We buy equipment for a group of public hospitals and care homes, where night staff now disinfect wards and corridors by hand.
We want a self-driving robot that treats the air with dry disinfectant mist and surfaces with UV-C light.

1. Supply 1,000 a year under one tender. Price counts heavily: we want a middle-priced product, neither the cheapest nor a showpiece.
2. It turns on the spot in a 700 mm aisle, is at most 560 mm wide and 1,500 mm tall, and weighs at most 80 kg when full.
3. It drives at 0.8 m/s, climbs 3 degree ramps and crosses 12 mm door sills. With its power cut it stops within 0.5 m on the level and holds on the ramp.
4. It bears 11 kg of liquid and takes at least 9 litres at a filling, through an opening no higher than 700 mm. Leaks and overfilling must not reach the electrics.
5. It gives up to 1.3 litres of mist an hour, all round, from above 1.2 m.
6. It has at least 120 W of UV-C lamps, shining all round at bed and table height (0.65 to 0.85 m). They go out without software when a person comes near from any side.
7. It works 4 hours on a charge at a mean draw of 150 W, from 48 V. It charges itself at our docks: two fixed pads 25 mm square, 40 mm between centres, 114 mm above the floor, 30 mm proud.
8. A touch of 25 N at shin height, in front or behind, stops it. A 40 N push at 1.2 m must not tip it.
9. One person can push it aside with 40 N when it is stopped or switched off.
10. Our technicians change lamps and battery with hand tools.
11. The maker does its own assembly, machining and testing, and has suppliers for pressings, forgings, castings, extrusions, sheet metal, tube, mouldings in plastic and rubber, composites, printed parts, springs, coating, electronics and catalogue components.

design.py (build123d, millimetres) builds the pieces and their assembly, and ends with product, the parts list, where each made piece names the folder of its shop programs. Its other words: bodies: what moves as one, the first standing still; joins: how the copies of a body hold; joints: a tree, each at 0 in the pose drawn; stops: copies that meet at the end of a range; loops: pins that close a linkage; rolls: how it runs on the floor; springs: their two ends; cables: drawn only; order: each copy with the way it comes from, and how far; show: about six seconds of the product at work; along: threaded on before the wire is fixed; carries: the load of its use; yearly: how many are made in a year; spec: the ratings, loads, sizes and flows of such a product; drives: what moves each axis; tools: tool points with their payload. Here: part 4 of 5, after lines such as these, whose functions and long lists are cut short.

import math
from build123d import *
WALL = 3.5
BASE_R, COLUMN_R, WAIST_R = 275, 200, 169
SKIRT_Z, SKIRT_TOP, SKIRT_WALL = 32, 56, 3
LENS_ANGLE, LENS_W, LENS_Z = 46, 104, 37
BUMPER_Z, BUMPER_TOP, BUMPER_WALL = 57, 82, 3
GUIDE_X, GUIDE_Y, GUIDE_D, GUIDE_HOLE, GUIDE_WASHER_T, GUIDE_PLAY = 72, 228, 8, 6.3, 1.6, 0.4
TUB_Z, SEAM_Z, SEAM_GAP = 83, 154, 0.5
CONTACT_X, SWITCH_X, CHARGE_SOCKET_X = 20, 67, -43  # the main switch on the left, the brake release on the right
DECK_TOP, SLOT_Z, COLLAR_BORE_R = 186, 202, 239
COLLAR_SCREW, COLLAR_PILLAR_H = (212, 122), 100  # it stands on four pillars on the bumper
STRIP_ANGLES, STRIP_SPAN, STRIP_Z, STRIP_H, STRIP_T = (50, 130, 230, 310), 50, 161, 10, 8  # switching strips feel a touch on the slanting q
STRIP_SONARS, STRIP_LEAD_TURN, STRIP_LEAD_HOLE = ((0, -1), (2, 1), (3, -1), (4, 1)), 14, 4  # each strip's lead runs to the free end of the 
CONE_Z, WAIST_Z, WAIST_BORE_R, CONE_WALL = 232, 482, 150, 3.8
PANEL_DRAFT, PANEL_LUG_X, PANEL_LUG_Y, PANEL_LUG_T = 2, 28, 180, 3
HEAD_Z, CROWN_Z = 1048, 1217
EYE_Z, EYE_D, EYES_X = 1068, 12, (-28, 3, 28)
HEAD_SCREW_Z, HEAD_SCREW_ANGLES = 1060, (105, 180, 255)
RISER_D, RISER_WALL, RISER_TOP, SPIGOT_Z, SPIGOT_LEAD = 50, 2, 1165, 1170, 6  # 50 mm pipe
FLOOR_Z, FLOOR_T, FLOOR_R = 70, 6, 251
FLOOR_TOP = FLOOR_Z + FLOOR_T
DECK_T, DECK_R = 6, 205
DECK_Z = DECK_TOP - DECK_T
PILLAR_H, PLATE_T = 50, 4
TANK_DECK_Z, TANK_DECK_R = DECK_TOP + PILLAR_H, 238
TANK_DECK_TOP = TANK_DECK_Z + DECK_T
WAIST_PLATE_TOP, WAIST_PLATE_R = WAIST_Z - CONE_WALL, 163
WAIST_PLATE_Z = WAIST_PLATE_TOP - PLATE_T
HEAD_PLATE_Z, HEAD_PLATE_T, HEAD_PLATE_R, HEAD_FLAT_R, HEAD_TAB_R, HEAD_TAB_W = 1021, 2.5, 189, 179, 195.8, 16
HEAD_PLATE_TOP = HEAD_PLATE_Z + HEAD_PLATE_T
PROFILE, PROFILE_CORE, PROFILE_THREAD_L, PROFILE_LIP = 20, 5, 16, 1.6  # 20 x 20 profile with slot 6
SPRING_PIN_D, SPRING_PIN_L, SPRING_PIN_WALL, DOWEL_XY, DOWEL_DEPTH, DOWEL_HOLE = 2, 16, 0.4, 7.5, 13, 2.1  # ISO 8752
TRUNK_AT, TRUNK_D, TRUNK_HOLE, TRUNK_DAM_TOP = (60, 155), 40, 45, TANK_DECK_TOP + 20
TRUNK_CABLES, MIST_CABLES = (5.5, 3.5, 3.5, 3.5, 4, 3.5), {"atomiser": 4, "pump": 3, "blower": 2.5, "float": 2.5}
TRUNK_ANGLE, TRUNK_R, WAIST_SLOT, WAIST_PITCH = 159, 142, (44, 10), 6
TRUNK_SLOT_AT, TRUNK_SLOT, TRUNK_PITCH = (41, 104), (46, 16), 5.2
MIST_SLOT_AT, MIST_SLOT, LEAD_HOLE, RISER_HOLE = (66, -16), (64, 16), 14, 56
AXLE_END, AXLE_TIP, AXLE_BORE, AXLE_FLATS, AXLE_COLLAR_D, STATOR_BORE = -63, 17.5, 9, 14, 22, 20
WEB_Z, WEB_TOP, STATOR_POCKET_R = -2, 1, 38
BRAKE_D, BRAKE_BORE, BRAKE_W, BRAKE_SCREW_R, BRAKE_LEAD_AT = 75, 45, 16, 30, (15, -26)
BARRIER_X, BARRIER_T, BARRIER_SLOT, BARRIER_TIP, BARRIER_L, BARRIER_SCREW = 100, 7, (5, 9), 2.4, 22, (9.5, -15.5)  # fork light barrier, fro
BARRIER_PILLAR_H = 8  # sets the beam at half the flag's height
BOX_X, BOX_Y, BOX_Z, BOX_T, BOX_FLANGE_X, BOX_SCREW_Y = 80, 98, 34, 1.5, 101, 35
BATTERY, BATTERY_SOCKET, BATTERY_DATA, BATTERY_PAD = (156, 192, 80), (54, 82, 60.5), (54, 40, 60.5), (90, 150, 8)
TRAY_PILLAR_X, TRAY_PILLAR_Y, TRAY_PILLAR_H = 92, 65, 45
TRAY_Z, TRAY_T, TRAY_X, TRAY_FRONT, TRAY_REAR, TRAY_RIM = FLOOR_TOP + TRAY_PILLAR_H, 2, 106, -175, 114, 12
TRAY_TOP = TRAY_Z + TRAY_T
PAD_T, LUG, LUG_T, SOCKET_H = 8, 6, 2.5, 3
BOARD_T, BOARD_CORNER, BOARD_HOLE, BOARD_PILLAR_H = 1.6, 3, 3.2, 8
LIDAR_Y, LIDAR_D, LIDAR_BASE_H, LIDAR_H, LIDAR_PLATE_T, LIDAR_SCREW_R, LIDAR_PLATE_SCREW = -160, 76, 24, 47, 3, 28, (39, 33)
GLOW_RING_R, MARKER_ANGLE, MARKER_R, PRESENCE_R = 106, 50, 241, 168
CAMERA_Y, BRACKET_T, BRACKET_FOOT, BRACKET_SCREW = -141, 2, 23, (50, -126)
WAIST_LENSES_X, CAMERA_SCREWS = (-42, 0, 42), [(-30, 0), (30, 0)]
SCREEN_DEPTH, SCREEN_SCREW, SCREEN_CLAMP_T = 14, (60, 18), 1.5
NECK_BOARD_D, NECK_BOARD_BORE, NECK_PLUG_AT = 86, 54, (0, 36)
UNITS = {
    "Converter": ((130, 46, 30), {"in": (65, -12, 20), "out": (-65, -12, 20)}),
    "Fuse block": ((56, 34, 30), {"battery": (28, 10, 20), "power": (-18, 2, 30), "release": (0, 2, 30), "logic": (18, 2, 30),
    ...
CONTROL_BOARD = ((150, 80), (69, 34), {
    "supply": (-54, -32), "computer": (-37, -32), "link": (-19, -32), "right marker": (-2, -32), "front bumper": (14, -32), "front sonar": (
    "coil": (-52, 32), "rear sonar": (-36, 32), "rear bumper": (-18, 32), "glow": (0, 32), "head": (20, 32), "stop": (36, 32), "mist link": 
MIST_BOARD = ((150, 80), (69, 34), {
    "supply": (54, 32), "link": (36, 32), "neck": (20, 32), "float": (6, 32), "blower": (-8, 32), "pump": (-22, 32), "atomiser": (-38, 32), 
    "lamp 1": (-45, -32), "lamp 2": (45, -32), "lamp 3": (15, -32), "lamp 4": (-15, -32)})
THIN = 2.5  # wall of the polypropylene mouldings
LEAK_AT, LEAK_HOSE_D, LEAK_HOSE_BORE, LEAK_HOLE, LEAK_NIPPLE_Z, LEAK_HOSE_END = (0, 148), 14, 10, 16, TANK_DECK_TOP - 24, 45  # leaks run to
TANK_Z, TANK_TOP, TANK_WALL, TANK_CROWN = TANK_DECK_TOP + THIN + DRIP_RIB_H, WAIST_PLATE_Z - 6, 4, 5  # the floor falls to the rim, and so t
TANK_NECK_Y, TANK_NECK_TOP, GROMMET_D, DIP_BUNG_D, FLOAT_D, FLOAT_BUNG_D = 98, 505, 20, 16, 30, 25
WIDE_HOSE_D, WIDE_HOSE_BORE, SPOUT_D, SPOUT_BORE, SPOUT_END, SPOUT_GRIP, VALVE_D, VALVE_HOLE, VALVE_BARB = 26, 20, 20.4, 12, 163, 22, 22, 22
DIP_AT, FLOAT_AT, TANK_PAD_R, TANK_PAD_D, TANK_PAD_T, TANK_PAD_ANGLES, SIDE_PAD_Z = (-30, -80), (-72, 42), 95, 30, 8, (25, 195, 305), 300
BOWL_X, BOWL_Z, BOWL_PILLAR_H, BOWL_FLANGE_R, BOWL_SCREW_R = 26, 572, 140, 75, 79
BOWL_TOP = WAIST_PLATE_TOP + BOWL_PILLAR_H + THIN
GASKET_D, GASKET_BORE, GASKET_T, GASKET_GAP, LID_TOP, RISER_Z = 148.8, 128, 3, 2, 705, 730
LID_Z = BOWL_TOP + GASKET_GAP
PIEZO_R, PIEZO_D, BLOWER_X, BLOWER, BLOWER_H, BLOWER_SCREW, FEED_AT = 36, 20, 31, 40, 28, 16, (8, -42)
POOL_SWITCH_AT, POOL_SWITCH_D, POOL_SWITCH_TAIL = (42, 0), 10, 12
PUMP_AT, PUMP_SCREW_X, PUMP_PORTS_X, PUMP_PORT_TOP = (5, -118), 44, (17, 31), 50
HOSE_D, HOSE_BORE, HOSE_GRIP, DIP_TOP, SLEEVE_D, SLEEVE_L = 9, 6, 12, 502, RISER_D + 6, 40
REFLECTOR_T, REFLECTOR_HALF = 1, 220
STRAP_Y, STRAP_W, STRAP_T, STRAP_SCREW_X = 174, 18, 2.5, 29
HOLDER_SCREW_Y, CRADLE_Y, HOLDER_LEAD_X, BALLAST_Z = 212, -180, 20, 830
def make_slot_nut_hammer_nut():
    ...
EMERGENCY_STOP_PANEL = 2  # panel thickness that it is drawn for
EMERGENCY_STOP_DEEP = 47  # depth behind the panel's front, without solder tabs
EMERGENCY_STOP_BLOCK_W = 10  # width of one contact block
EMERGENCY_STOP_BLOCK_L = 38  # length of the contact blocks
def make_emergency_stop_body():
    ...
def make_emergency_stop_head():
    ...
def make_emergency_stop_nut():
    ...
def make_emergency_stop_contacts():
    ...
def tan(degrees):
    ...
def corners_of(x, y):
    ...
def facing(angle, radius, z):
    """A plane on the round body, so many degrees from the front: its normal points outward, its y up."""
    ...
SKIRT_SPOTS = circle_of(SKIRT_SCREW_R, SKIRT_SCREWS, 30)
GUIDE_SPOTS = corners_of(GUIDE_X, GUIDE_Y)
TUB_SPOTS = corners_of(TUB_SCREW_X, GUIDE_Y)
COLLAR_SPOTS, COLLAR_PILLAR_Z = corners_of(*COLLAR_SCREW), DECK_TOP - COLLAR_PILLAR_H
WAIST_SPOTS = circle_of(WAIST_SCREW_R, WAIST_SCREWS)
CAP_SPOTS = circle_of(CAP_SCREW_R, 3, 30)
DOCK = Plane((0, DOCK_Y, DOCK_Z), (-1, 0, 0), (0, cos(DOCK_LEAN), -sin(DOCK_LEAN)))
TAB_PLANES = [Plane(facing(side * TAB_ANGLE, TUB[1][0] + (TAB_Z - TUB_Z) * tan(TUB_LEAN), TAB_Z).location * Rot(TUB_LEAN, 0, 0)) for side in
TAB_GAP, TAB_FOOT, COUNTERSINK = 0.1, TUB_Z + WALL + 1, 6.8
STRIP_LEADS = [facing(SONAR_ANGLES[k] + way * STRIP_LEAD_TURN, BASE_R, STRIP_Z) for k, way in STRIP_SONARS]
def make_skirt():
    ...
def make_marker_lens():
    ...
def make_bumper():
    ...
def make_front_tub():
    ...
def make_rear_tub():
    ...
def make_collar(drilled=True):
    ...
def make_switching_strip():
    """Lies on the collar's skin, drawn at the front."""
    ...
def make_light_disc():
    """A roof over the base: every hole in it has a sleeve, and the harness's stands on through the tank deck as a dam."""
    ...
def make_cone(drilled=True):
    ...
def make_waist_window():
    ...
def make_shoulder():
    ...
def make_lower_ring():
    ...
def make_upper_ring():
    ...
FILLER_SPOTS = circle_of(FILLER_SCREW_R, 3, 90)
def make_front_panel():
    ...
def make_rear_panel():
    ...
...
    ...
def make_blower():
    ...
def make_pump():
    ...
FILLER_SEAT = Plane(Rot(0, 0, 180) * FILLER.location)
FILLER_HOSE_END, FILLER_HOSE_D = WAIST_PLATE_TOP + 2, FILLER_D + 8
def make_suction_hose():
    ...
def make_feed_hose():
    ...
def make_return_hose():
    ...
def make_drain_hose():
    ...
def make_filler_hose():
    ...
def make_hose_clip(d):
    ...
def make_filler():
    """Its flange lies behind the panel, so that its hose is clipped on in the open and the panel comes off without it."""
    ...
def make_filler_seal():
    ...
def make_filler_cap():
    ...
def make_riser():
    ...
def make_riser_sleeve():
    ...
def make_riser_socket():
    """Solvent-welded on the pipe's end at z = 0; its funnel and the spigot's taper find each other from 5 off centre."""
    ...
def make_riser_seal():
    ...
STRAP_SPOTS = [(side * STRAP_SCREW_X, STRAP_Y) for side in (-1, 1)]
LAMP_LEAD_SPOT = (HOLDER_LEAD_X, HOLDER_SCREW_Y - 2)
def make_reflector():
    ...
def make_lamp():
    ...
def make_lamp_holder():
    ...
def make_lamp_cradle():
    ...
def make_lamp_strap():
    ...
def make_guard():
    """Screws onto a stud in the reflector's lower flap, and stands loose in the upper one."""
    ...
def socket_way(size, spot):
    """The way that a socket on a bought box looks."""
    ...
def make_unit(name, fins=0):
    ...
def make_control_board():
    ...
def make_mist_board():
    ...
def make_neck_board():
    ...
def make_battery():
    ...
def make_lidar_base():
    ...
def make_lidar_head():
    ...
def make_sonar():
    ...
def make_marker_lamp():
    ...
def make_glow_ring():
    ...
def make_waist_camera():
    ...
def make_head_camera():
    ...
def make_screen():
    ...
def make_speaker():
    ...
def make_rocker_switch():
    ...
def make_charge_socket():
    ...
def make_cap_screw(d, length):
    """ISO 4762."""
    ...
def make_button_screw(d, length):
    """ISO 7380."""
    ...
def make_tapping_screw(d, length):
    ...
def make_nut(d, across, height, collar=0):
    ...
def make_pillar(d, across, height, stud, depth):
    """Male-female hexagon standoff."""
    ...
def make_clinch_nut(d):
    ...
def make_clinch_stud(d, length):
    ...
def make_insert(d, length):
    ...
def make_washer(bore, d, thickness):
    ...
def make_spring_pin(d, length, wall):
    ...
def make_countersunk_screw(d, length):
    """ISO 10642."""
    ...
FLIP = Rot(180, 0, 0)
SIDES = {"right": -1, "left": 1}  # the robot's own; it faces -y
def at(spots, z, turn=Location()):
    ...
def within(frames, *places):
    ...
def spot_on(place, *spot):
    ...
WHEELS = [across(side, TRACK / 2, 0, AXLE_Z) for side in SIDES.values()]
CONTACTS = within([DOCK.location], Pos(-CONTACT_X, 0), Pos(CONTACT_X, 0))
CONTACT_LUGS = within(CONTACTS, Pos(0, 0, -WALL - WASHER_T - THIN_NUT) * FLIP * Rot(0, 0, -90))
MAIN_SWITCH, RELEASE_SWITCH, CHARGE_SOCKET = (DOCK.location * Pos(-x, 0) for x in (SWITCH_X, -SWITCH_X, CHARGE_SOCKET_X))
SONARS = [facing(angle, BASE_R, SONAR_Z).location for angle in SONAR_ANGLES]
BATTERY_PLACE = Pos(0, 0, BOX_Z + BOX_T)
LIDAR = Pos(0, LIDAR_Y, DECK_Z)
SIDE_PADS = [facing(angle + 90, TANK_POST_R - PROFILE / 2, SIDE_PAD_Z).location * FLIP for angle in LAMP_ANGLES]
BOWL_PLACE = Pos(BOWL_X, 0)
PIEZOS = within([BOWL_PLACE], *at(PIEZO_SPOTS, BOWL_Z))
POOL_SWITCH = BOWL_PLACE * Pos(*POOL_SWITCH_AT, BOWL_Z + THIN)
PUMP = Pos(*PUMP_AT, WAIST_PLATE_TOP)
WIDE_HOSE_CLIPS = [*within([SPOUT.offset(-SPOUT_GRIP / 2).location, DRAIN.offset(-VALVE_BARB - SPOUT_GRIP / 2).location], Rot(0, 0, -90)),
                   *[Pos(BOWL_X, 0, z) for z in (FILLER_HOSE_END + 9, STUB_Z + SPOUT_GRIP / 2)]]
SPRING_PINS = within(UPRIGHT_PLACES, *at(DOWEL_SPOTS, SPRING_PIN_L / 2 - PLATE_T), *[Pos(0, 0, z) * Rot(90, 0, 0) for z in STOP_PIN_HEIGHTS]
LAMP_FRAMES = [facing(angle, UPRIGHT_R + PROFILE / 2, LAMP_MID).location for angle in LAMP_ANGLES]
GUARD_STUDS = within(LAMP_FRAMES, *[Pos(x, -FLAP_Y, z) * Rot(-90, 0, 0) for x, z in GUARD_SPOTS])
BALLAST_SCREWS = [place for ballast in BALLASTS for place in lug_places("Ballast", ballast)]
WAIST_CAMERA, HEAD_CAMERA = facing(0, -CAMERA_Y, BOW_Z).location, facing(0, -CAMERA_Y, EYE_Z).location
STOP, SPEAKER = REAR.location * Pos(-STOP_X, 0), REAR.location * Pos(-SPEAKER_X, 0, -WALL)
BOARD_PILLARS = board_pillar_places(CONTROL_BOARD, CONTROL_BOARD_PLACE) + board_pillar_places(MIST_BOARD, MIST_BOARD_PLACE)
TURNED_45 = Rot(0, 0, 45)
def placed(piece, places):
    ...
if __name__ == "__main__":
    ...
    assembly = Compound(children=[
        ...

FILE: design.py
        *placed(make_button_screw(5, 12), at(DAMPER_SCREW_SPOTS, DECK_TOP)),  # Damper fork screw
        Pos(0, 0, BOX_Z) * make_battery_box(),  # Battery box-1
        *placed(make_button_screw(5, 8), at(BOX_SPOTS, FLOOR_Z - BOX_T, FLIP)),  # Battery box screw
        BATTERY_PLACE * make_battery(),  # Battery-1
        Pos(0, 0, TRAY_Z - PAD_T) * make_battery_pad(),  # Battery pad-1
        *placed(make_pillar(5, 8, TRAY_PILLAR_H, 8, 10), at(TRAY_SPOTS, FLOOR_TOP)),  # Tray pillar
        Pos(0, 0, TRAY_Z) * make_board_tray(),  # Board tray-1
        *placed(make_button_screw(5, 10), at(TRAY_SPOTS, TRAY_TOP)),  # Tray screw
        UNIT_PLACES["Converter"] * make_unit("Converter", fins=4),  # Converter-1
        UNIT_PLACES["Fuse block"] * make_unit("Fuse block"),  # Fuse block-1
        UNIT_PLACES["Contactor"] * make_unit("Contactor"),  # Contactor-1
        UNIT_PLACES["Servo driver"] * make_unit("Servo driver", fins=9),  # Servo driver-1
        UNIT_PLACES["Computer"] * make_unit("Computer", fins=8),  # Computer-1
        UNIT_PLACES["Atomiser driver"] * make_unit("Atomiser driver"),  # Atomiser driver-1
        *placed(make_button_screw(4, 8), FLOOR_UNIT_SCREW_PLACES + TRAY_UNIT_SCREW_PLACES),  # Unit screw
        *placed(make_pillar(3, 5.5, BOARD_PILLAR_H, 5, 6), BOARD_PILLARS),  # Board pillar
        CONTROL_BOARD_PLACE * make_control_board(),  # Control board-1
        MIST_BOARD_PLACE * make_mist_board(),  # Mist board-1
        *placed(make_button_screw(3, 6), within(BOARD_PILLARS, Pos(0, 0, BOARD_PILLAR_H + BOARD_T))),  # Board screw
        *placed(make_bumper_guide(), at(GUIDE_SPOTS, FLOOR_TOP)),  # Bumper guide
        Location() * make_bumper(),  # Bumper-1
        *placed(make_washer(4.3, 12, GUIDE_WASHER_T), at(GUIDE_SPOTS, FLOOR_Z, FLIP) + at(GUIDE_SPOTS, FLOOR_TOP + GUIDE_H)),  # Guide washer
        *placed(make_button_screw(4, 20), at(GUIDE_SPOTS, FLOOR_Z - GUIDE_WASHER_T, FLIP)),  # Guide screw
        *placed(make_nut(4, 7, 3.2), at(GUIDE_SPOTS, FLOOR_TOP + GUIDE_H + GUIDE_WASHER_T)),  # Guide nut
        *placed(make_insert(4, 6), at(COLLAR_SPOTS, COLLAR_PILLAR_Z)),  # Ear insert
        *placed(make_pillar(4, 7, COLLAR_PILLAR_H, 6, 10), at(COLLAR_SPOTS, COLLAR_PILLAR_Z)),  # Collar pillar
        *placed(make_bumper_spring(), within(SEAT_PLACES, Pos(0, 0, BUMPER_SPRING_Z) * Rot(-90, 0, 0))),  # Bumper spring
        *placed(make_spring_seat(), SEAT_PLACES),  # Spring seat
        *placed(make_button_screw(3, 8), SEAT_SCREW_PLACES),  # Seat screw
        *placed(make_pillar(3, 5.5, BARRIER_PILLAR_H, 5, 6), at(spots_of(BARRIER_SCREW_PLACES), FLOOR_TOP)),  # Barrier pillar
        *placed(make_light_barrier(), BARRIER_PLACES),  # Light barrier
        *placed(make_cap_screw(3, 12), BARRIER_SCREW_PLACES),  # Barrier screw
        Location() * make_front_tub(),  # Front tub-1
        Location() * make_rear_tub(),  # Rear tub-1
        *placed(make_insert(4, 6), at(TUB_SPOTS, TUB_Z, FLIP)),  # Lug insert
        *placed(make_button_screw(4, 10), at(TUB_SPOTS, BUMPER_TOP - BUMPER_WALL, FLIP)),  # Tub screw
        *placed(make_insert(3, 4), [plane.offset(-WALL - TAB_GAP).location for plane in TAB_PLANES]),  # Tab insert
        *placed(make_countersunk_screw(3, 8), [plane.offset(-0.04).location for plane in TAB_PLANES]),  # Tab screw
        *placed(make_charge_contact(), CONTACTS),  # Charge contact
        *placed(make_washer(6.4, WASHER_D, WASHER_T), within(CONTACTS, Pos(0, 0, -WALL) * FLIP)),  # Contact washer
        *placed(make_ring_terminal(), CONTACT_LUGS),  # Ring terminal
        *placed(make_nut(6, 10, THIN_NUT), within(CONTACT_LUGS, Pos(0, 0, -THIN_NUT))),  # Contact nut
        *placed(make_nut(6, 10, 5.2, 1.8), within(CONTACT_LUGS, Pos(0, 0, LUG_RING_T))),  # Terminal nut
        MAIN_SWITCH * make_rocker_switch(),  # Main switch-1
        RELEASE_SWITCH * make_rocker_switch(),  # Release switch-1
        CHARGE_SOCKET * make_charge_socket(),  # Charge socket-1
        CHARGE_SOCKET * Pos(0, 0, -WALL) * FLIP * make_nut(16, 19, 3),  # Socket nut-1
        *placed(make_pillar(4, 7, FLOOR_Z - SKIRT_Z - SKIRT_WALL, 6, 8), at(SKIRT_SPOTS, FLOOR_Z, FLIP)),  # Skirt pillar
        *placed(make_marker_lamp(), MARKER_PLACES),  # Marker lamp
        Location() * make_skirt(),  # Skirt-1
        *placed(make_marker_lens(), [Rot(0, 0, side * LENS_ANGLE) for side in (-1, 1)]),  # Marker lens
        *placed(make_button_screw(4, 10), at(SKIRT_SPOTS, SKIRT_Z, FLIP)),  # Skirt screw
        Pos(0, 0, DECK_Z) * make_deck(),  # Deck-1
        LIDAR * Pos(0, 0, -LIDAR_PLATE_T) * make_lidar_plate(),  # Lidar plate-1
        LIDAR * make_lidar_base(),  # Lidar base-1
        LIDAR * make_lidar_head(),  # Lidar head-1
        *placed(make_button_screw(3, 8), within([LIDAR], *at(LIDAR_SPOTS, -LIDAR_PLATE_T, FLIP))),  # Lidar screw
        *placed(make_button_screw(4, 8), at(LIDAR_PLATE_SPOTS, DECK_Z - LIDAR_PLATE_T, FLIP)),  # Lidar plate screw
        Pos(*TRUNK_AT, DECK_TOP) * make_grommet(TRUNK_HOLE, TRUNK_D, DECK_T),  # Deck grommet-1
        Pos(0, 0, DECK_TOP) * make_glow_ring(),  # LED ring-1
        *placed(make_pillar(6, 10, PILLAR_H, 16, 14), at(POST_SPOTS, DECK_TOP)),  # Slot pillar

        Location() * make_collar(),  # Collar-1
        *placed(make_switching_strip(), [Rot(0, 0, angle) for angle in STRIP_ANGLES]),  # Switching strip
        *placed(make_sonar(), SONARS),  # Sonar
        *placed(make_button_screw(4, 8), at(COLLAR_SPOTS, DECK_TOP + WALL)),  # Collar screw
        Location() * make_light_disc(),  # Light disc-1
        Pos(0, 0, TANK_DECK_Z) * make_tank_deck(),  # Tank deck-1
        *placed(make_tank_post(), at(TANK_POST_SPOTS, TANK_DECK_TOP, TURNED_45)),  # Tank post
        *placed(make_button_screw(6, 16), at(TANK_POST_SPOTS, TANK_DECK_Z, FLIP) + at(TANK_POST_SPOTS, WAIST_PLATE_TOP)),  # Tank post screw
        *placed(make_button_screw(6, 16), at(POST_SPOTS, TANK_DECK_TOP)),  # Tank deck screw
        Location() * make_drip_tray(),  # Drip tray-1
        Pos(*LEAK_AT) * make_leak_hose(),  # Leak hose-1
        Location() * make_tank(),  # Tank-1
        Pos(*DIP_AT, TANK_TOP) * make_grommet(GROMMET_D, DIP_BUNG_D - 1, TANK_WALL),  # Dip grommet-1
        Pos(*DIP_AT, TANK_TOP) * make_dip_tube(),  # Dip tube-1
        Pos(*FLOAT_AT, TANK_TOP) * make_grommet(FLOAT_D, FLOAT_BUNG_D - 1, TANK_WALL),  # Float grommet-1
        Pos(*FLOAT_AT, TANK_TOP) * make_float_switch(),  # Float switch-1
        Location() * make_drain_hose(),  # Drain hose-1
        DRAIN.location * make_drain_valve(),  # Drain valve-1
        DRAIN.offset(-THIN).location * FLIP * make_nut(VALVE_D, 27, 5),  # Drain valve nut-1
        *placed(make_tank_pad(), [Rot(0, 0, angle) * Pos(TANK_PAD_R, 0, TANK_TOP) for angle in TANK_PAD_ANGLES] + SIDE_PADS),  # Tank pad
        Pos(0, 0, WAIST_PLATE_Z) * make_waist_plate(),  # Waist plate-1
        WAIST_SLOT_PLACE * Pos(0, 0, WAIST_PLATE_TOP) * make_cable_grip(WAIST_SLOT, PLATE_T, [(WAIST_PITCH * (k - 2.5), d) for k, d in enumerate(TRUNK_CABLES)]),  # Waist grip-1
        Pos(0, 0, WAIST_PLATE_Z) * Rot(0, 180, 0) * make_waist_bracket(),  # Waist bracket-1
        WAIST_CAMERA * make_waist_camera(),  # Waist camera-1
        Pos(0, 0, HEAD_PLATE_TOP) * make_head_bracket(),  # Head bracket-1
        HEAD_CAMERA * make_head_camera(),  # Head camera-1
        *placed(make_button_screw(3, 6), within([WAIST_CAMERA, HEAD_CAMERA], *at(CAMERA_SCREWS, -BRACKET_T, FLIP))),  # Camera screw
        *placed(make_button_screw(4, 8), at(BRACKET_SPOTS, WAIST_PLATE_Z - BRACKET_T, FLIP) + at(BRACKET_SPOTS, HEAD_PLATE_TOP + BRACKET_T)),  # Bracket screw
        *placed(make_pillar(4, 7, BOWL_PILLAR_H, 6, 10), within([BOWL_PLACE], *at(BOWL_SPOTS, WAIST_PLATE_TOP))),  # Bowl pillar
        BOWL_PLACE * make_mist_bowl(),  # Mist bowl-1
        *placed(make_piezo(), PIEZOS),  # Piezo atomiser
        *placed(make_nut(PIEZO_D, 24, 5), within(PIEZOS, Pos(0, 0, THIN))),  # Piezo nut
        POOL_SWITCH * make_pool_switch(),  # Pool switch-1
        POOL_SWITCH * Pos(0, 0, -THIN) * FLIP * make_nut(POOL_SWITCH_D, 14, 4),  # Pool switch nut-1
        BOWL_PLACE * make_return_hose(),  # Return hose-1
        *placed(make_hose_clip(WIDE_HOSE_D), WIDE_HOSE_CLIPS),  # Small hose clip
        BOWL_PLACE * Pos(0, 0, BOWL_TOP) * make_gasket(),  # Gasket-1
        BOWL_PLACE * make_mist_lid(),  # Mist lid-1
        *placed(make_button_screw(4, 12), within([BOWL_PLACE], *at(BOWL_SPOTS, LID_Z + THIN))),  # Lid screw
        BOWL_PLACE * Pos(BLOWER_X, 0, LID_TOP) * make_blower(),  # Blower-1
        *placed(make_tapping_screw(2.9, 38), within([BOWL_PLACE], *at(BLOWER_SPOTS, LID_TOP + BLOWER_H))),  # Blower screw
        PUMP * make_pump(),  # Pump-1
        *placed(make_button_screw(4, 8), at(PUMP_SPOTS, WAIST_PLATE_TOP + LUG_T) + lug_places("Atomiser driver")),  # Mist unit screw
        Location() * make_suction_hose(),  # Suction hose-1
        Location() * make_feed_hose(),  # Feed hose-1
        Location() * make_filler_hose(),  # Filler hose-1
        *placed(make_hose_clip(FILLER_HOSE_D), [Pos(0, TANK_NECK_Y, FILLER_HOSE_END + 9), FILLER_SEAT.offset(-27).location * Rot(0, 0, 180)]),  # Hose clip
        Pos(0, 0, RISER_Z) * make_riser(),  # Riser-1
        Pos(0, 0, RISER_Z) * make_riser_sleeve(),  # Riser sleeve-1
        *placed(make_hose_clip(SLEEVE_D), [Pos(0, 0, RISER_Z + way * SLEEVE_L / 4) for way in (-1, 1)]),  # Riser clip
        Pos(0, 0, RISER_TOP) * make_riser_socket(),  # Riser socket-1
        Pos(0, 0, RISER_TOP) * make_riser_seal(),  # Riser seal-1
        *placed(make_upright(), UPRIGHT_PLACES),  # Upright
        *placed(make_spring_pin(SPRING_PIN_D, SPRING_PIN_L, SPRING_PIN_WALL), SPRING_PINS),  # Spring pin
        *placed(make_button_screw(6, 16), at(UPRIGHT_SPOTS, WAIST_PLATE_Z, FLIP) + at(UPRIGHT_SPOTS, HEAD_PLATE_TOP)),  # Upright screw
        *placed(make_unit("Ballast"), BALLASTS),  # Ballast
        *placed(make_slot_nut_hammer_nut(), within(BALLAST_SCREWS, Pos(0, 0, -LUG_T - PROFILE_LIP))
                + within(LAMP_FRAMES, *at([(0, CRADLE_Y), (0, HOLDER_SCREW_Y)], -PROFILE_LIP, Rot(0, 0, 90)))),  # Hammer nut
        *placed(make_button_screw(4, 8), BALLAST_SCREWS),  # Ballast screw
        Location() * make_cone(),  # Cone-1
        Location() * make_waist_window(),  # Waist window-1
        Location() * make_shoulder(),  # Shoulder-1
        Location() * make_lower_ring(),  # Lower ring-1
        *placed(make_button_screw(4, 12), at(WAIST_SPOTS, WAIST_Z + WALL)),  # Waist screw
        *placed(make_reflector(), LAMP_FRAMES),  # Reflector
        *placed(make_clinch_nut(3), within(LAMP_FRAMES, *at(STRAP_SPOTS, 0, FLIP))
                + at(spots_of(BOARD_PILLARS[:4]), TRAY_Z, FLIP) + at(spots_of(BOARD_PILLARS[4:]), HEAD_PLATE_Z, FLIP)),  # Small clinch nut
        *placed(make_clinch_nut(4), at(spots_of(TRAY_UNIT_SCREW_PLACES), TRAY_Z, FLIP) + at(PANEL_SPOTS + BRACKET_SPOTS, HEAD_PLATE_Z, FLIP)
                + [facing(angle, HEAD_TAB_R - HEAD_PLATE_T, HEAD_SCREW_Z).location * FLIP for angle in HEAD_SCREW_ANGLES]
                + at(spots_of(PRESENCE_SCREW_PLACES), HEAD_PLATE_Z, FLIP)),  # Large clinch nut
        *placed(make_lamp_holder(), LAMP_FRAMES),  # Lamp holder
        *placed(make_lamp_cradle(), LAMP_FRAMES),  # Lamp cradle
        *placed(make_button_screw(4, 10), within(LAMP_FRAMES, *at([(0, CRADLE_Y), (0, HOLDER_SCREW_Y)], 5))),  # Reflector screw
        *placed(make_lamp(), LAMP_FRAMES),  # UV lamp
        *placed(make_lamp_strap(), within(LAMP_FRAMES, Pos(0, STRAP_Y))),  # Lamp strap
        *placed(make_button_screw(3, 6), within(LAMP_FRAMES, *at(STRAP_SPOTS, REFLECTOR_T + STRAP_T))),  # Strap screw
        *placed(make_clinch_stud(3, 8), GUARD_STUDS),  # Guard stud
        *placed(make_guard(), within(GUARD_STUDS, Pos(0, 0, REFLECTOR_T))),  # Lamp guard
        Pos(0, 0, HEAD_PLATE_Z) * make_head_plate(),  # Head plate-1
        *placed(make_grommet(LEAD_HOLE, 10, HEAD_PLATE_T), at(BALLAST_LEAD_SPOTS, HEAD_PLATE_TOP)),  # Lead grommet
        Pos(0, 0, HEAD_PLATE_TOP) * make_grommet(RISER_HOLE, RISER_D, HEAD_PLATE_T),  # Riser grommet-1
        *placed(make_unit("Presence sensor"), PRESENCE_PLACES),  # Presence sensor
        *placed(make_button_screw(4, 8), PRESENCE_SCREW_PLACES),  # Presence sensor screw
        Pos(*TRUNK_SLOT_AT, HEAD_PLATE_TOP) * make_cable_grip(TRUNK_SLOT, HEAD_PLATE_T, [(TRUNK_PITCH * (2.5 - k), d) for k, d in enumerate(TRUNK_CABLES)]),  # Trunk grip-1
        Pos(*MIST_SLOT_AT, HEAD_PLATE_TOP) * Rot(0, 0, 90) * make_cable_grip(MIST_SLOT, HEAD_PLATE_T, [(MIST_BOARD[2][name][0] - MIST_SLOT_AT[1], d) for name, d in MIST_CABLES.items()]),  # Mist grip-1
        Location() * make_front_panel(),  # Front panel-1
        Rot(0, 0, 180) * make_rear_panel(),  # Rear panel-1
        *placed(make_button_screw(4, 8), at(PANEL_SPOTS, HEAD_PLATE_TOP + PANEL_LUG_T)),  # Panel screw
        FILLER_SEAT.location * make_filler(),  # Filler-1
        FILLER_SEAT.location * make_filler_cap(),  # Filler cap-1
        FILLER_SEAT.location * make_filler_seal(),  # Filler seal-1
        *placed(make_button_screw(3, 10), within([FILLER_SEAT.location], *at(FILLER_SPOTS, 0))),  # Filler screw
        Location() * make_upper_ring(),  # Upper ring-1
        Location() * make_head(),  # Head-1
        Location() * make_eye_window(),  # Eye window-1
        SCREEN.location * make_screen_gasket(),  # Screen gasket-1
        SCREEN_SEAT * make_screen(),  # Screen-1
        SCREEN_SEAT * make_screen_clamp(),  # Screen clamp-1
        *placed(make_button_screw(3, 6), within([SCREEN_SEAT], *at(corners_of(*SCREEN_SCREW), -SCREEN_DEPTH - SCREEN_CLAMP_T, FLIP))),  # Screen screw
        SPEAKER * make_speaker(),  # Speaker-1
        STOP * make_emergency_stop_body(),  # Stop button body-1
        STOP * make_emergency_stop_head(),  # Stop button head-1
        STOP * Pos(0, 0, EMERGENCY_STOP_PANEL - WALL) * make_emergency_stop_nut(),  # Stop button nut-1
        STOP * make_emergency_stop_contacts(),  # Stop button contacts-1
        Pos(0, 0, CROWN_Z) * make_neck_board(),  # Neck board-1
        Location() * make_neck(),  # Neck-1
        Location() * make_cap_dish(),  # Cap dish-1
        Location() * make_cap_band(),  # Cap band-1
        Location() * make_cap_dome(),  # Cap dome-1
        *placed(make_nozzle(), [plane.location for plane in NOZZLE_PLANES]),  # Nozzle
        *placed(make_tapping_screw(3.5, 13), at(CAP_SPOTS, CROWN_Z - WALL, FLIP)),  # Cap screw
        *placed(make_button_screw(4, 10), [facing(angle, COLUMN_R - 0.15, HEAD_SCREW_Z).location for angle in HEAD_SCREW_ANGLES]),  # Head screw
    ])


# ---------------------------------------------------------------- cables
_ = None


def port(place, spot=(0, 0, 0), way=(0, 0, 1)):
    """Where a cable ends, looking along the cable."""
    return Plane(place * Plane(spot, z_dir=way).location)


def socket(unit, name, place=None):
    size, sockets = UNITS[unit]
    return port(place or UNIT_PLACES[unit], sockets[name], socket_way(size, sockets[name])).offset(SOCKET_H)


def control(name, pin=0):
    """pin: -1 or 1 for a single core on a two-pin plug."""
    x, y = CONTROL_BOARD[2][name]
    return port(CONTROL_BOARD_PLACE, (x + 1.25 * pin, y, BOARD_T))


def mist(name):
    return port(MIST_BOARD_PLACE, (*MIST_BOARD[2][name], BOARD_T))


def beside(end, x=0, y=0, z=0):
    return Plane(Pos(x, y, z) * end.location)


def ahead(end, distance):
    return tuple(end.offset(distance).origin)


def lead(d, start, end, *vias, finish="black rubber", carrier=lambda spot: "frame"):
    """A cable by way of corners (_: as before), bent to four diameters where there is room. carrier: the body that holds it at a spot."""
    corners = [start.origin]
    for via in vias:
        corners.append(Vector(*(was if now is None else now for now, was in zip(via, corners[-1]))))
    foot = end.offset((corners[-1] - end.origin).dot(end.z_dir)).origin
    corners += [foot, end.origin] if (foot - corners[-1]).length > 0.5 else [end.origin]
    runs = [b - a for a, b in zip(corners, corners[1:])]
    wanted = [0, *(4 * d * tan(a.get_angle(b) / 2) for a, b in zip(runs, runs[1:])), 0]
    room = [min(1, run.length / (a + b + 1e-6)) for run, a, b in zip(runs, wanted, wanted[1:])]
    taken = [length * min(room[max(k - 1, 0):k + 1]) for k, length in enumerate(wanted)]
    points = []
    for corner, run, a, b in zip(corners, runs, taken, taken[1:]):
        way = run.normalized()
        points += [(corner + way * reach, way) for reach in ([a, run.length - b] if run.length - a - b > 1 else [a if b else run.length])]
    return {"d": d, "finish": finish, "through": [[carrier(spot), [round(v, 2) for v in spot], [round(v, 4) for v in way]] for spot, way in points]}


def trunk(lane, top):
    """One of six lanes from under the deck, through the sleeve, past the tank and up the column."""
    def side_by_side(radius, z):
        return spot_on(facing(TRUNK_ANGLE, radius, z).location, WAIST_PITCH * (lane - 2.5), 0, 0)
    sleeve_r = math.hypot(*TRUNK_AT)
    return [(*side_by_side(sleeve_r, 0)[:2], _), side_by_side(sleeve_r, 280), side_by_side(TRUNK_R, 400), side_by_side(TRUNK_R, 496), (TRUNK_SLOT_AT[0] + TRUNK_PITCH * (2.5 - lane), TRUNK_SLOT_AT[1], 545), (_, _, top)]


def wheel_leads(name, side, wheel):
    """Three phase cores, encoder lead and brake lead: through the hollow axle, with nested loops beside the battery that take up the arm's swing."""
    def through_axle(d, start, lane, plug, finish, *inside, pitch=0, rise=2):
        end = beside(socket("Servo driver", f"{name} {plug}"), y=-side * pitch)
        mouth = Vector(spot_on(wheel, *lane, AXLE_END - 6))
        turn = (side * (107 + 0.42 * (end.origin.Y + side * pitch)) - pitch, _, mouth.Z + rise)
        return lead(d, start, end, *(spot_on(wheel, *spot) for spot in inside), tuple(mouth), turn, (_, end.origin.Y, _), (side * WHEEL_LOOP_X, _, _), (_, _, BOX_SOCKET_Z), finish=finish,
                    carrier=lambda spot: f"{name} arm" if abs(spot.X) > WHEEL_LOOP_X + 2 else "frame")
    return [*(through_axle(2.4, port(wheel, (x, 23, -4.6), (0, -1, 0)), (x, 0.9), "motor", colour, (x, 0.9, -4.6), pitch=x, rise=8) for x, colour in PHASES),
            through_axle(2.4, port(wheel, (-1.3, -21, -5), (0, 1, 0)), (-1.3, -1.9), "encoder", GREY_LEAD, (-1.3, -1.9, -5)),
            through_axle(1.8, port(wheel, (*BRAKE_LEAD_AT, WEB_TOP), (0, 0, -1)), (1.3, -1.9), "brake", "white rubber", (*BRAKE_LEAD_AT, -7), (1.3, -15, -5), (1.3, -1.9, -5))]


def on_drum(spot):
    return "bumper" if math.hypot(spot.X, spot.Y) > DECK_R else "frame"


def dock_lead(d, start, plug, pin, lane, top, reach, finish):
    """From the rear tub to the back of the fuse block, in a loop that stands at y = lane: the tub draws back 260 while plugged, and floats freely when shut."""
    end = beside(socket("Fuse block", plug), x=pin * CORE_PITCH / 2)
    way_in = [(_, _, top), (_, lane, _)] if start.z_dir.Z > 0.5 else [(_, lane, _), (_, _, top)]
    return lead(d, start, end, *way_in, (reach, _, _), (_, _, end.origin.Z), finish=finish, carrier=lambda spot: "bumper" if spot.Y > lane + 1 else "frame")


def sonar(k, way):
    return port(SONARS[k], (23 * way, 0, -14), (way, 0, 0)) if way else port(SONARS[k], (-12, -4, -16), (0, 0, -1))


def dock(x, y, depth):
    return port(DOCK.location, (-x, y, -depth), (0, 0, -1))


def presence(k, name):
    return socket("Presence sensor", name, PRESENCE_PLACES[k])


def screen(x, y):
    return port(SCREEN_SEAT, (x, y, -SCREEN_DEPTH), (0, 0, -1))


def barrier(k):
    return port(BARRIER_PLACES[k], (0, BARRIER_TIP - BARRIER_L, BARRIER_T / 2), (0, -1, 0))


def contact_lug(k):
    return port(CONTACT_LUGS[k], (LUG_REACH, 0, LUG_BARREL / 2), (1, 0, 0))


def piezo(k, angle):
    return port(PIEZOS[k] * Rot(0, 0, angle), (18, 0, -9), (1, 0, 0))


BOX_SOCKET_Z = socket("Computer", "power").origin.Z
RED, YELLOW, GREY_LEAD = "#b02020 rubber", "#d8b818 rubber", "grey rubber"
POLES = ((2.4, RED), (-2.4, "black rubber"))  # plus and minus side by side
PHASES, WHEEL_LOOP_X = ((-2.5, YELLOW), (0, "#208040 rubber"), (2.5, "#2050b0 rubber")), 114  # 1.5 mm2 each, in PTFE
CORE_PITCH, BATTERY_LOOP_X = 3.6, 113
BATTERY_PLUG = port(BATTERY_PLACE, BATTERY_SOCKET, (1, 0, 0)).offset(SOCKET_H)
STOP_TERMINALS = {(block, end): port(STOP, (block * EMERGENCY_STOP_BLOCK_W / 2, end * (EMERGENCY_STOP_BLOCK_L / 2 - 6), 8 - EMERGENCY_STOP_DEEP), (0, end, 0)) for block in (-1, 1) for end in (-1, 1)}
SPEAKER_TERMINAL, HEAD_CAMERA_PLUG = port(SPEAKER, (0, 0, -18), (0, 0, -1)), port(HEAD_CAMERA, (42, 0, 10), (1, 0, 0))
LAMP_LEADS = [port(frame, (*LAMP_LEAD_SPOT, REFLECTOR_T), (0, 0, -1)) for frame in LAMP_FRAMES]

CABLES = [
    # 48 V in the base; the battery's leads have loops, so that it is plugged while it stands 130 lower
    *(lead(4.2, beside(BATTERY_PLUG, z=apart), beside(socket("Fuse block", "battery"), y=apart), (BATTERY_LOOP_X, _, _), (_, 110 - apart, _), (_, _, 147 + apart), (_, 140 + apart, _),
           (_, _, BATTERY_PLUG.origin.Z), finish=colour) for apart, colour in POLES),
    *(lead(4.2, beside(socket("Fuse block", "power"), y=apart), beside(socket("Contactor", "in"), y=apart), (_, _, 146), finish=colour) for apart, colour in POLES),
    *(lead(4.2, beside(socket("Contactor", "driver"), x=apart), beside(socket("Servo driver", "power"), z=apart), (_, _, BOX_SOCKET_Z + apart), (-111, 100, _), finish=colour) for apart, colour in POLES),
    dock_lead(2.4, dock(-SWITCH_X, -3.5, 22), "release switch", -1, 163, 132, -155, YELLOW),
    dock_lead(2.4, dock(-SWITCH_X, 3.5, 22), "release switch", 1, 167, 135, -155, YELLOW),
    dock_lead(4.5, dock(CHARGE_SOCKET_X, 0, 14), "charger", 0, 174, 146, -135, RED),
    dock_lead(3, contact_lug(0), "contacts", -1, 181, 152, -108, RED),
    dock_lead(3, contact_lug(1), "contacts", 1, 186, 152, -122, "black rubber"),
    dock_lead(2.4, dock(SWITCH_X, -3.5, 22), "main switch", -1, 191, 132, -82, RED),
    dock_lead(2.4, dock(SWITCH_X, 3.5, 22), "main switch", 1, 195, 135, -82, RED),
    lead(4.5, socket("Fuse block", "logic"), socket("Converter", "in"), (_, _, 130), (102, _, 114), (_, -80, _), (_, -142, 96), finish=RED),
    lead(2.5, socket("Fuse block", "release"), socket("Servo driver", "release"), (_, _, BOX_SOCKET_Z), (103, _, _), finish=YELLOW),
    # 12 V and signals in the base
    lead(4.5, socket("Converter", "out"), control("supply"), (-113, _, _), (_, _, 167), (_, 0, _), finish=RED),
    lead(4, control("computer"), socket("Computer", "power"), (_, _, 165), (-102, -50, _), (_, -115, BOX_SOCKET_Z), finish=RED),
    lead(3.5, control("link"), socket("Computer", "link"), (_, _, 165), (-90, -55, _), (_, -98, BOX_SOCKET_Z), finish=GREY_LEAD),
    lead(3, port(BATTERY_PLACE, BATTERY_DATA, (1, 0, 0)).offset(SOCKET_H), control("battery"), (BATTERY_LOOP_X, _, _), (_, 20, _), (_, _, 165), (_, 44, _), (_, _, 112), (_, 69, _), (_, _, 157), finish=GREY_LEAD),
    lead(3.5, control("coil"), socket("Contactor", "coil"), (_, _, 158)),
    lead(2.5, control("enable"), socket("Servo driver", "enable"), (_, _, 151), (98, 30, _), (_, 5, BOX_SOCKET_Z), finish=YELLOW),
    lead(3.5, socket("Servo driver", "CAN"), socket("Computer", "CAN"), (95, _, _), finish=GREY_LEAD),
    *(cable for (name, side), wheel in zip(SIDES.items(), WHEELS) for cable in wheel_leads(name, side, wheel)),
    lead(3.2, port(LIDAR, way=(0, 0, -1)), socket("Computer", "lidar"), (_, _, 166), (-90, _, _), (_, _, BOX_SOCKET_Z)),
    lead(3, sonar(2, 0), control("front sonar"), ahead(sonar(2, 0), 87), (60, -110, _), (75, -40, _), finish=GREY_LEAD, carrier=on_drum),
    lead(3, sonar(4, 0), control("rear sonar"), ahead(sonar(4, 0), 70), (-95, 115, _), finish=GREY_LEAD, carrier=on_drum),
    *(lead(3, sonar(k, 1), sonar(k + 1, -1), ahead(sonar(k, 1), 20), ahead(sonar(k + 1, -1), 20), finish=GREY_LEAD, carrier=on_drum) for k in (0, 1, 3)),
    *(lead(2.5, port(plane.location, way=(0, 0, -1)), sonar(k, way), tuple(plane.offset(-16).origin), ahead(sonar(k, way), 15), finish=GREY_LEAD, carrier=on_drum)
      for plane, (k, way) in zip(STRIP_LEADS, STRIP_SONARS)),
    lead(2.5, barrier(0), control("front bumper"), ahead(barrier(0), 39), (-119, -120, 100), (_, _, 173)),
    lead(2.5, barrier(1), control("rear bumper"), ahead(barrier(1), 37), (118, 120, 100), (_, _, 155), (30, 113, _)),

    *(lead(2.5, port(place, way=(0, 1, 0)), control(f"{name} marker"), (_, _, 173)) for name, place in zip(SIDES, MARKER_PLACES)),
    lead(2.5, port(Pos(0, GLOW_RING_R, DECK_TOP), way=(0, 0, -1)), control("glow"), (_, _, 172), (_, 101, 155)),
    # The trunk; what ends in the head has a loop, so that the head lifts 180 off the riser before anything is unplugged
    lead(5.5, socket("Contactor", "mist"), mist("supply"), (_, _, 150), (-16, 164, 146), (30, _, 141), *trunk(0, 1060), finish=RED),
    lead(3.5, control("mist link"), mist("link"), (_, _, 163), *trunk(1, 1069), (58, 40, _), finish=GREY_LEAD),
    *(lead(1.5, control("stop", pin), STOP_TERMINALS[-pin, -1], (_, _, 163), *trunk(2 - 0.18 * pin, 1052 + pin), (20, 122, _), (-90, _, _), (_, 140, _), (30 + 4 * pin, _, 1052 + 2 * pin),
           ahead(STOP_TERMINALS[-pin, -1], 28), finish=YELLOW) for pin in (-1, 1)),
    lead(1.5, STOP_TERMINALS[-1, 1], STOP_TERMINALS[1, 1], ahead(STOP_TERMINALS[-1, 1], 16), finish=YELLOW),
    lead(3.5, socket("Computer", "head camera"), HEAD_CAMERA_PLUG, (96, _, _), (_, _, 167), (_, 193, _), (57, _, _), *trunk(3, 1082), (42, 10, 1100), (42, -70, _), (70, -100, _), (_, -151, EYE_Z)),
    lead(4, control("head"), screen(-35, -38), (_, _, 163), *trunk(4, 1112), (0, 70, _), (-160, _, _), (_, -30, _), (-35, _, _), ahead(screen(-35, -38), 45), finish=RED),
    lead(3.5, socket("Computer", "screen"), screen(-50, -38), (104, _, _), (_, _, 167), (_, 199, _), (46, _, _), *trunk(5, 1102), (0, 80, _), (-160, _, _), (_, -40, _), (-50, _, _), ahead(screen(-50, -38), 45)),
    lead(3.5, socket("Computer", "waist camera"), port(WAIST_CAMERA, (WAIST_LENSES_X[2], -13, 5), (0, -1, 0)),
         (88, _, _), (_, _, 167), (_, 187, _), (64, _, _), (_, 164, _), (_, _, 290), (150, 125, _), (190, 0, _), (140, -130, _)),
    # Lamps, mist unit and head
    *(lead(4, mist(f"lamp {k}"), socket("Ballast", "supply", place), (_, _, z), finish=RED) for k, (place, z) in enumerate(zip(BALLASTS, (1062, 1078, 1088, 1088)), 1)),
    *(lead(4.5, start, socket("Ballast", "lamp", place), ahead(start, 37), (_, _, 965), ahead(socket("Ballast", "lamp", place), 22), finish="white rubber") for start, place in zip(LAMP_LEADS, BALLASTS)),
    lead(3, mist("presence"), presence(0, "in"), (_, _, 1050), ahead(presence(0, "in"), 18), finish=YELLOW),
    *(lead(3, presence(k, "out"), presence(k - 1, "in"), ahead(presence(k, "out"), 14), *vias, ahead(presence(k - 1, "in"), 14), finish=YELLOW)
      for k, vias in ((0, ()), (3, ()), (2, ((-60, 122, _), (70, _, _))))),
    lead(4, mist("atomiser"), socket("Atomiser driver", "supply"), (_, _, 1058), (MIST_SLOT_AT[0], _, _), (_, _, LID_TOP + 87), (-119, _, _), finish=RED),
    lead(3, mist("pump"), port(PUMP, (-34, 0, 20), (-1, 0, 0)), (_, _, 1058), (MIST_SLOT_AT[0], _, _), (_, _, LID_TOP + 73), (-48, PUMP_AT[1], _), (_, _, WAIST_PLATE_TOP + 20)),
    lead(2.5, mist("blower"), port(BOWL_PLACE, (BLOWER_X + BLOWER / 2, -8, LID_TOP + 14), (1, 0, 0)), (_, _, 1058), (MIST_SLOT_AT[0], _, _), (_, _, LID_TOP + 55), (96, _, _)),
    lead(2.5, mist("float"), port(Pos(*FLOAT_AT, TANK_TOP + 16)), (_, _, 1058), (MIST_SLOT_AT[0], _, _), (_, _, LID_TOP + 80), (35, FLOAT_AT[1], _)),
    *(lead(3, socket("Atomiser driver", f"disc {k + 1}"), piezo(k, angle), (-80, _, _), ahead(piezo(k, angle), 14)) for k, angle in enumerate((180, 215, 180))),
    lead(2.5, port(POOL_SWITCH, (0, 0, -POOL_SWITCH_TAIL), (0, 0, -1)), socket("Atomiser driver", "level"), (_, _, 515), (40, 30, _), (-40, 14, _), (-75, 12, 502)),
    lead(2.5, mist("neck"), port(Pos(*NECK_PLUG_AT, CROWN_Z), way=(0, 0, -1)), (_, _, 1130), (140, -70, _), (160, 50, _), (70, 60, 1140)),
    lead(2.5, screen(-55, 38), SPEAKER_TERMINAL, ahead(screen(-55, 38), 30), ahead(SPEAKER_TERMINAL, 30)),
]

# ---------------------------------------------------------------- the product
WHITE, GREY, BLACK = "#f4f6f6 paint", "#77838c paint", "black plastic"
X, Y, Z = [1, 0, 0], [0, 1, 0], [0, 0, 1]
BELOW = [0, 0, -1]


def made(name, material, finish, **words):
    return {name: {"folder": name.lower().replace(" ", "_"), "material": material, "finish": finish, **words}}


def bought(name, what, material=None, finish=None, grams=None, *threads, **words):
    return {name: {"bought": what, **({"material": material, "finish": finish, "grams": grams} if material else {}), **({"threads": list(threads)} if threads else {}), **words}}


def thread(d, z0, z1, male=False, spot=(0, 0), pitch=None):
    return {"male": male, "d": d, "pitch": pitch or {3: 0.5, 4: 0.7, 5: 0.8, 6: 1}[d], "from": [*spot, z0], "to": [*spot, z1]}


def pillar(name, d, height, stud, depth, grams):
    return bought(name, f"male-female hexagon standoff M{d} x {height:g} + {stud}, steel", "mild steel", "zinc steel", grams, thread(d, 0, -stud, True), thread(d, height, height - depth))


def copies(name, first, last=None):
    return [f"{name}-{k}" for k in (range(first, last + 1) if last else range(1, first + 1))]


def share(name, each, k):
    """The copies that belong to the k-th of several like units."""
    return copies(name, each * (k - 1) + 1, each * k)


def put(what, way=Z, travel=40, **words):
    step = {"put": [what] if isinstance(what, str) else what, **words}
    return step if "path" in words else {**step, "from": [round(v, 5) for v in way], "travel": travel}


def group(name, first, *steps):
    return {"group": name, "steps": [{"put": [first] if isinstance(first, str) else first}, *steps]}


def out_of(place, way=1):
    return list(Plane(place).z_dir * way)


def hinge(name, on, moves, point, axis, **words):
    return {"name": name, "type": "hinge", "on": on, "moves": moves, "at": list(point), "axis": list(axis), **words}


def slide(name, on, moves, point, axis, low, high, **words):
    return {"name": name, "type": "slide", "on": on, "moves": moves, "at": list(point), "axis": list(axis), "range": [low, high], **words}


MOTOR = "frameless outrunner hub motor 132 x 26, 48 V, 15 pole pairs, 6 N m rated, 18 peak, with thermistor"
ENCODER = "magnetic ring encoder 52 mm, 5 mm poles, 4096 counts, gap 0.1 to 2"
BRAKE = "slim spring-applied brake 75 x 16, bore 45, 3 N m, 48 V 6 W"
DAMPER = "oil damper 17 x 40 stroke, eye 8, rod M6, with rubber rebound stop"
CASTOR = "twin-wheel swivel castor for mobile robots, 70 high, offset 15, top plate 60 x 60, two wheels 60 x 11 polyurethane, 40 kg"
SCANNER = "360 degree lidar 76 mm, 25 m, 5 V 2.5 W, with brushless motor"
STOP_BUTTON = "emergency stop button 22 mm, 40 mm head, twist release, 2 NC"
PIEZO = "ultrasonic atomiser 1.7 MHz, 500 mL/h, 20 W, M20 with seal and nut"
CHARGE_PLUG = "charging socket M16, 2 pins, 60 V 7 A, for panels to 4 mm"
FILLER_UNIT = "filler neck for 38 mm hose, rear-mounted, polypropylene, with M3 inserts, EPDM foam seal and vented plug"
DRAIN_VALVE = "self-closing hose coupling, bulkhead M22, barb 20, polypropylene, EPDM seals"
POOL_FLOAT = "miniature float switch M10, polypropylene, 0.5 A, with EPDM seal and nut"
PIPE_SOCKET = "push-fit socket for 50 mm pipe, PVC, solvent-welded, with EPDM lip seal"
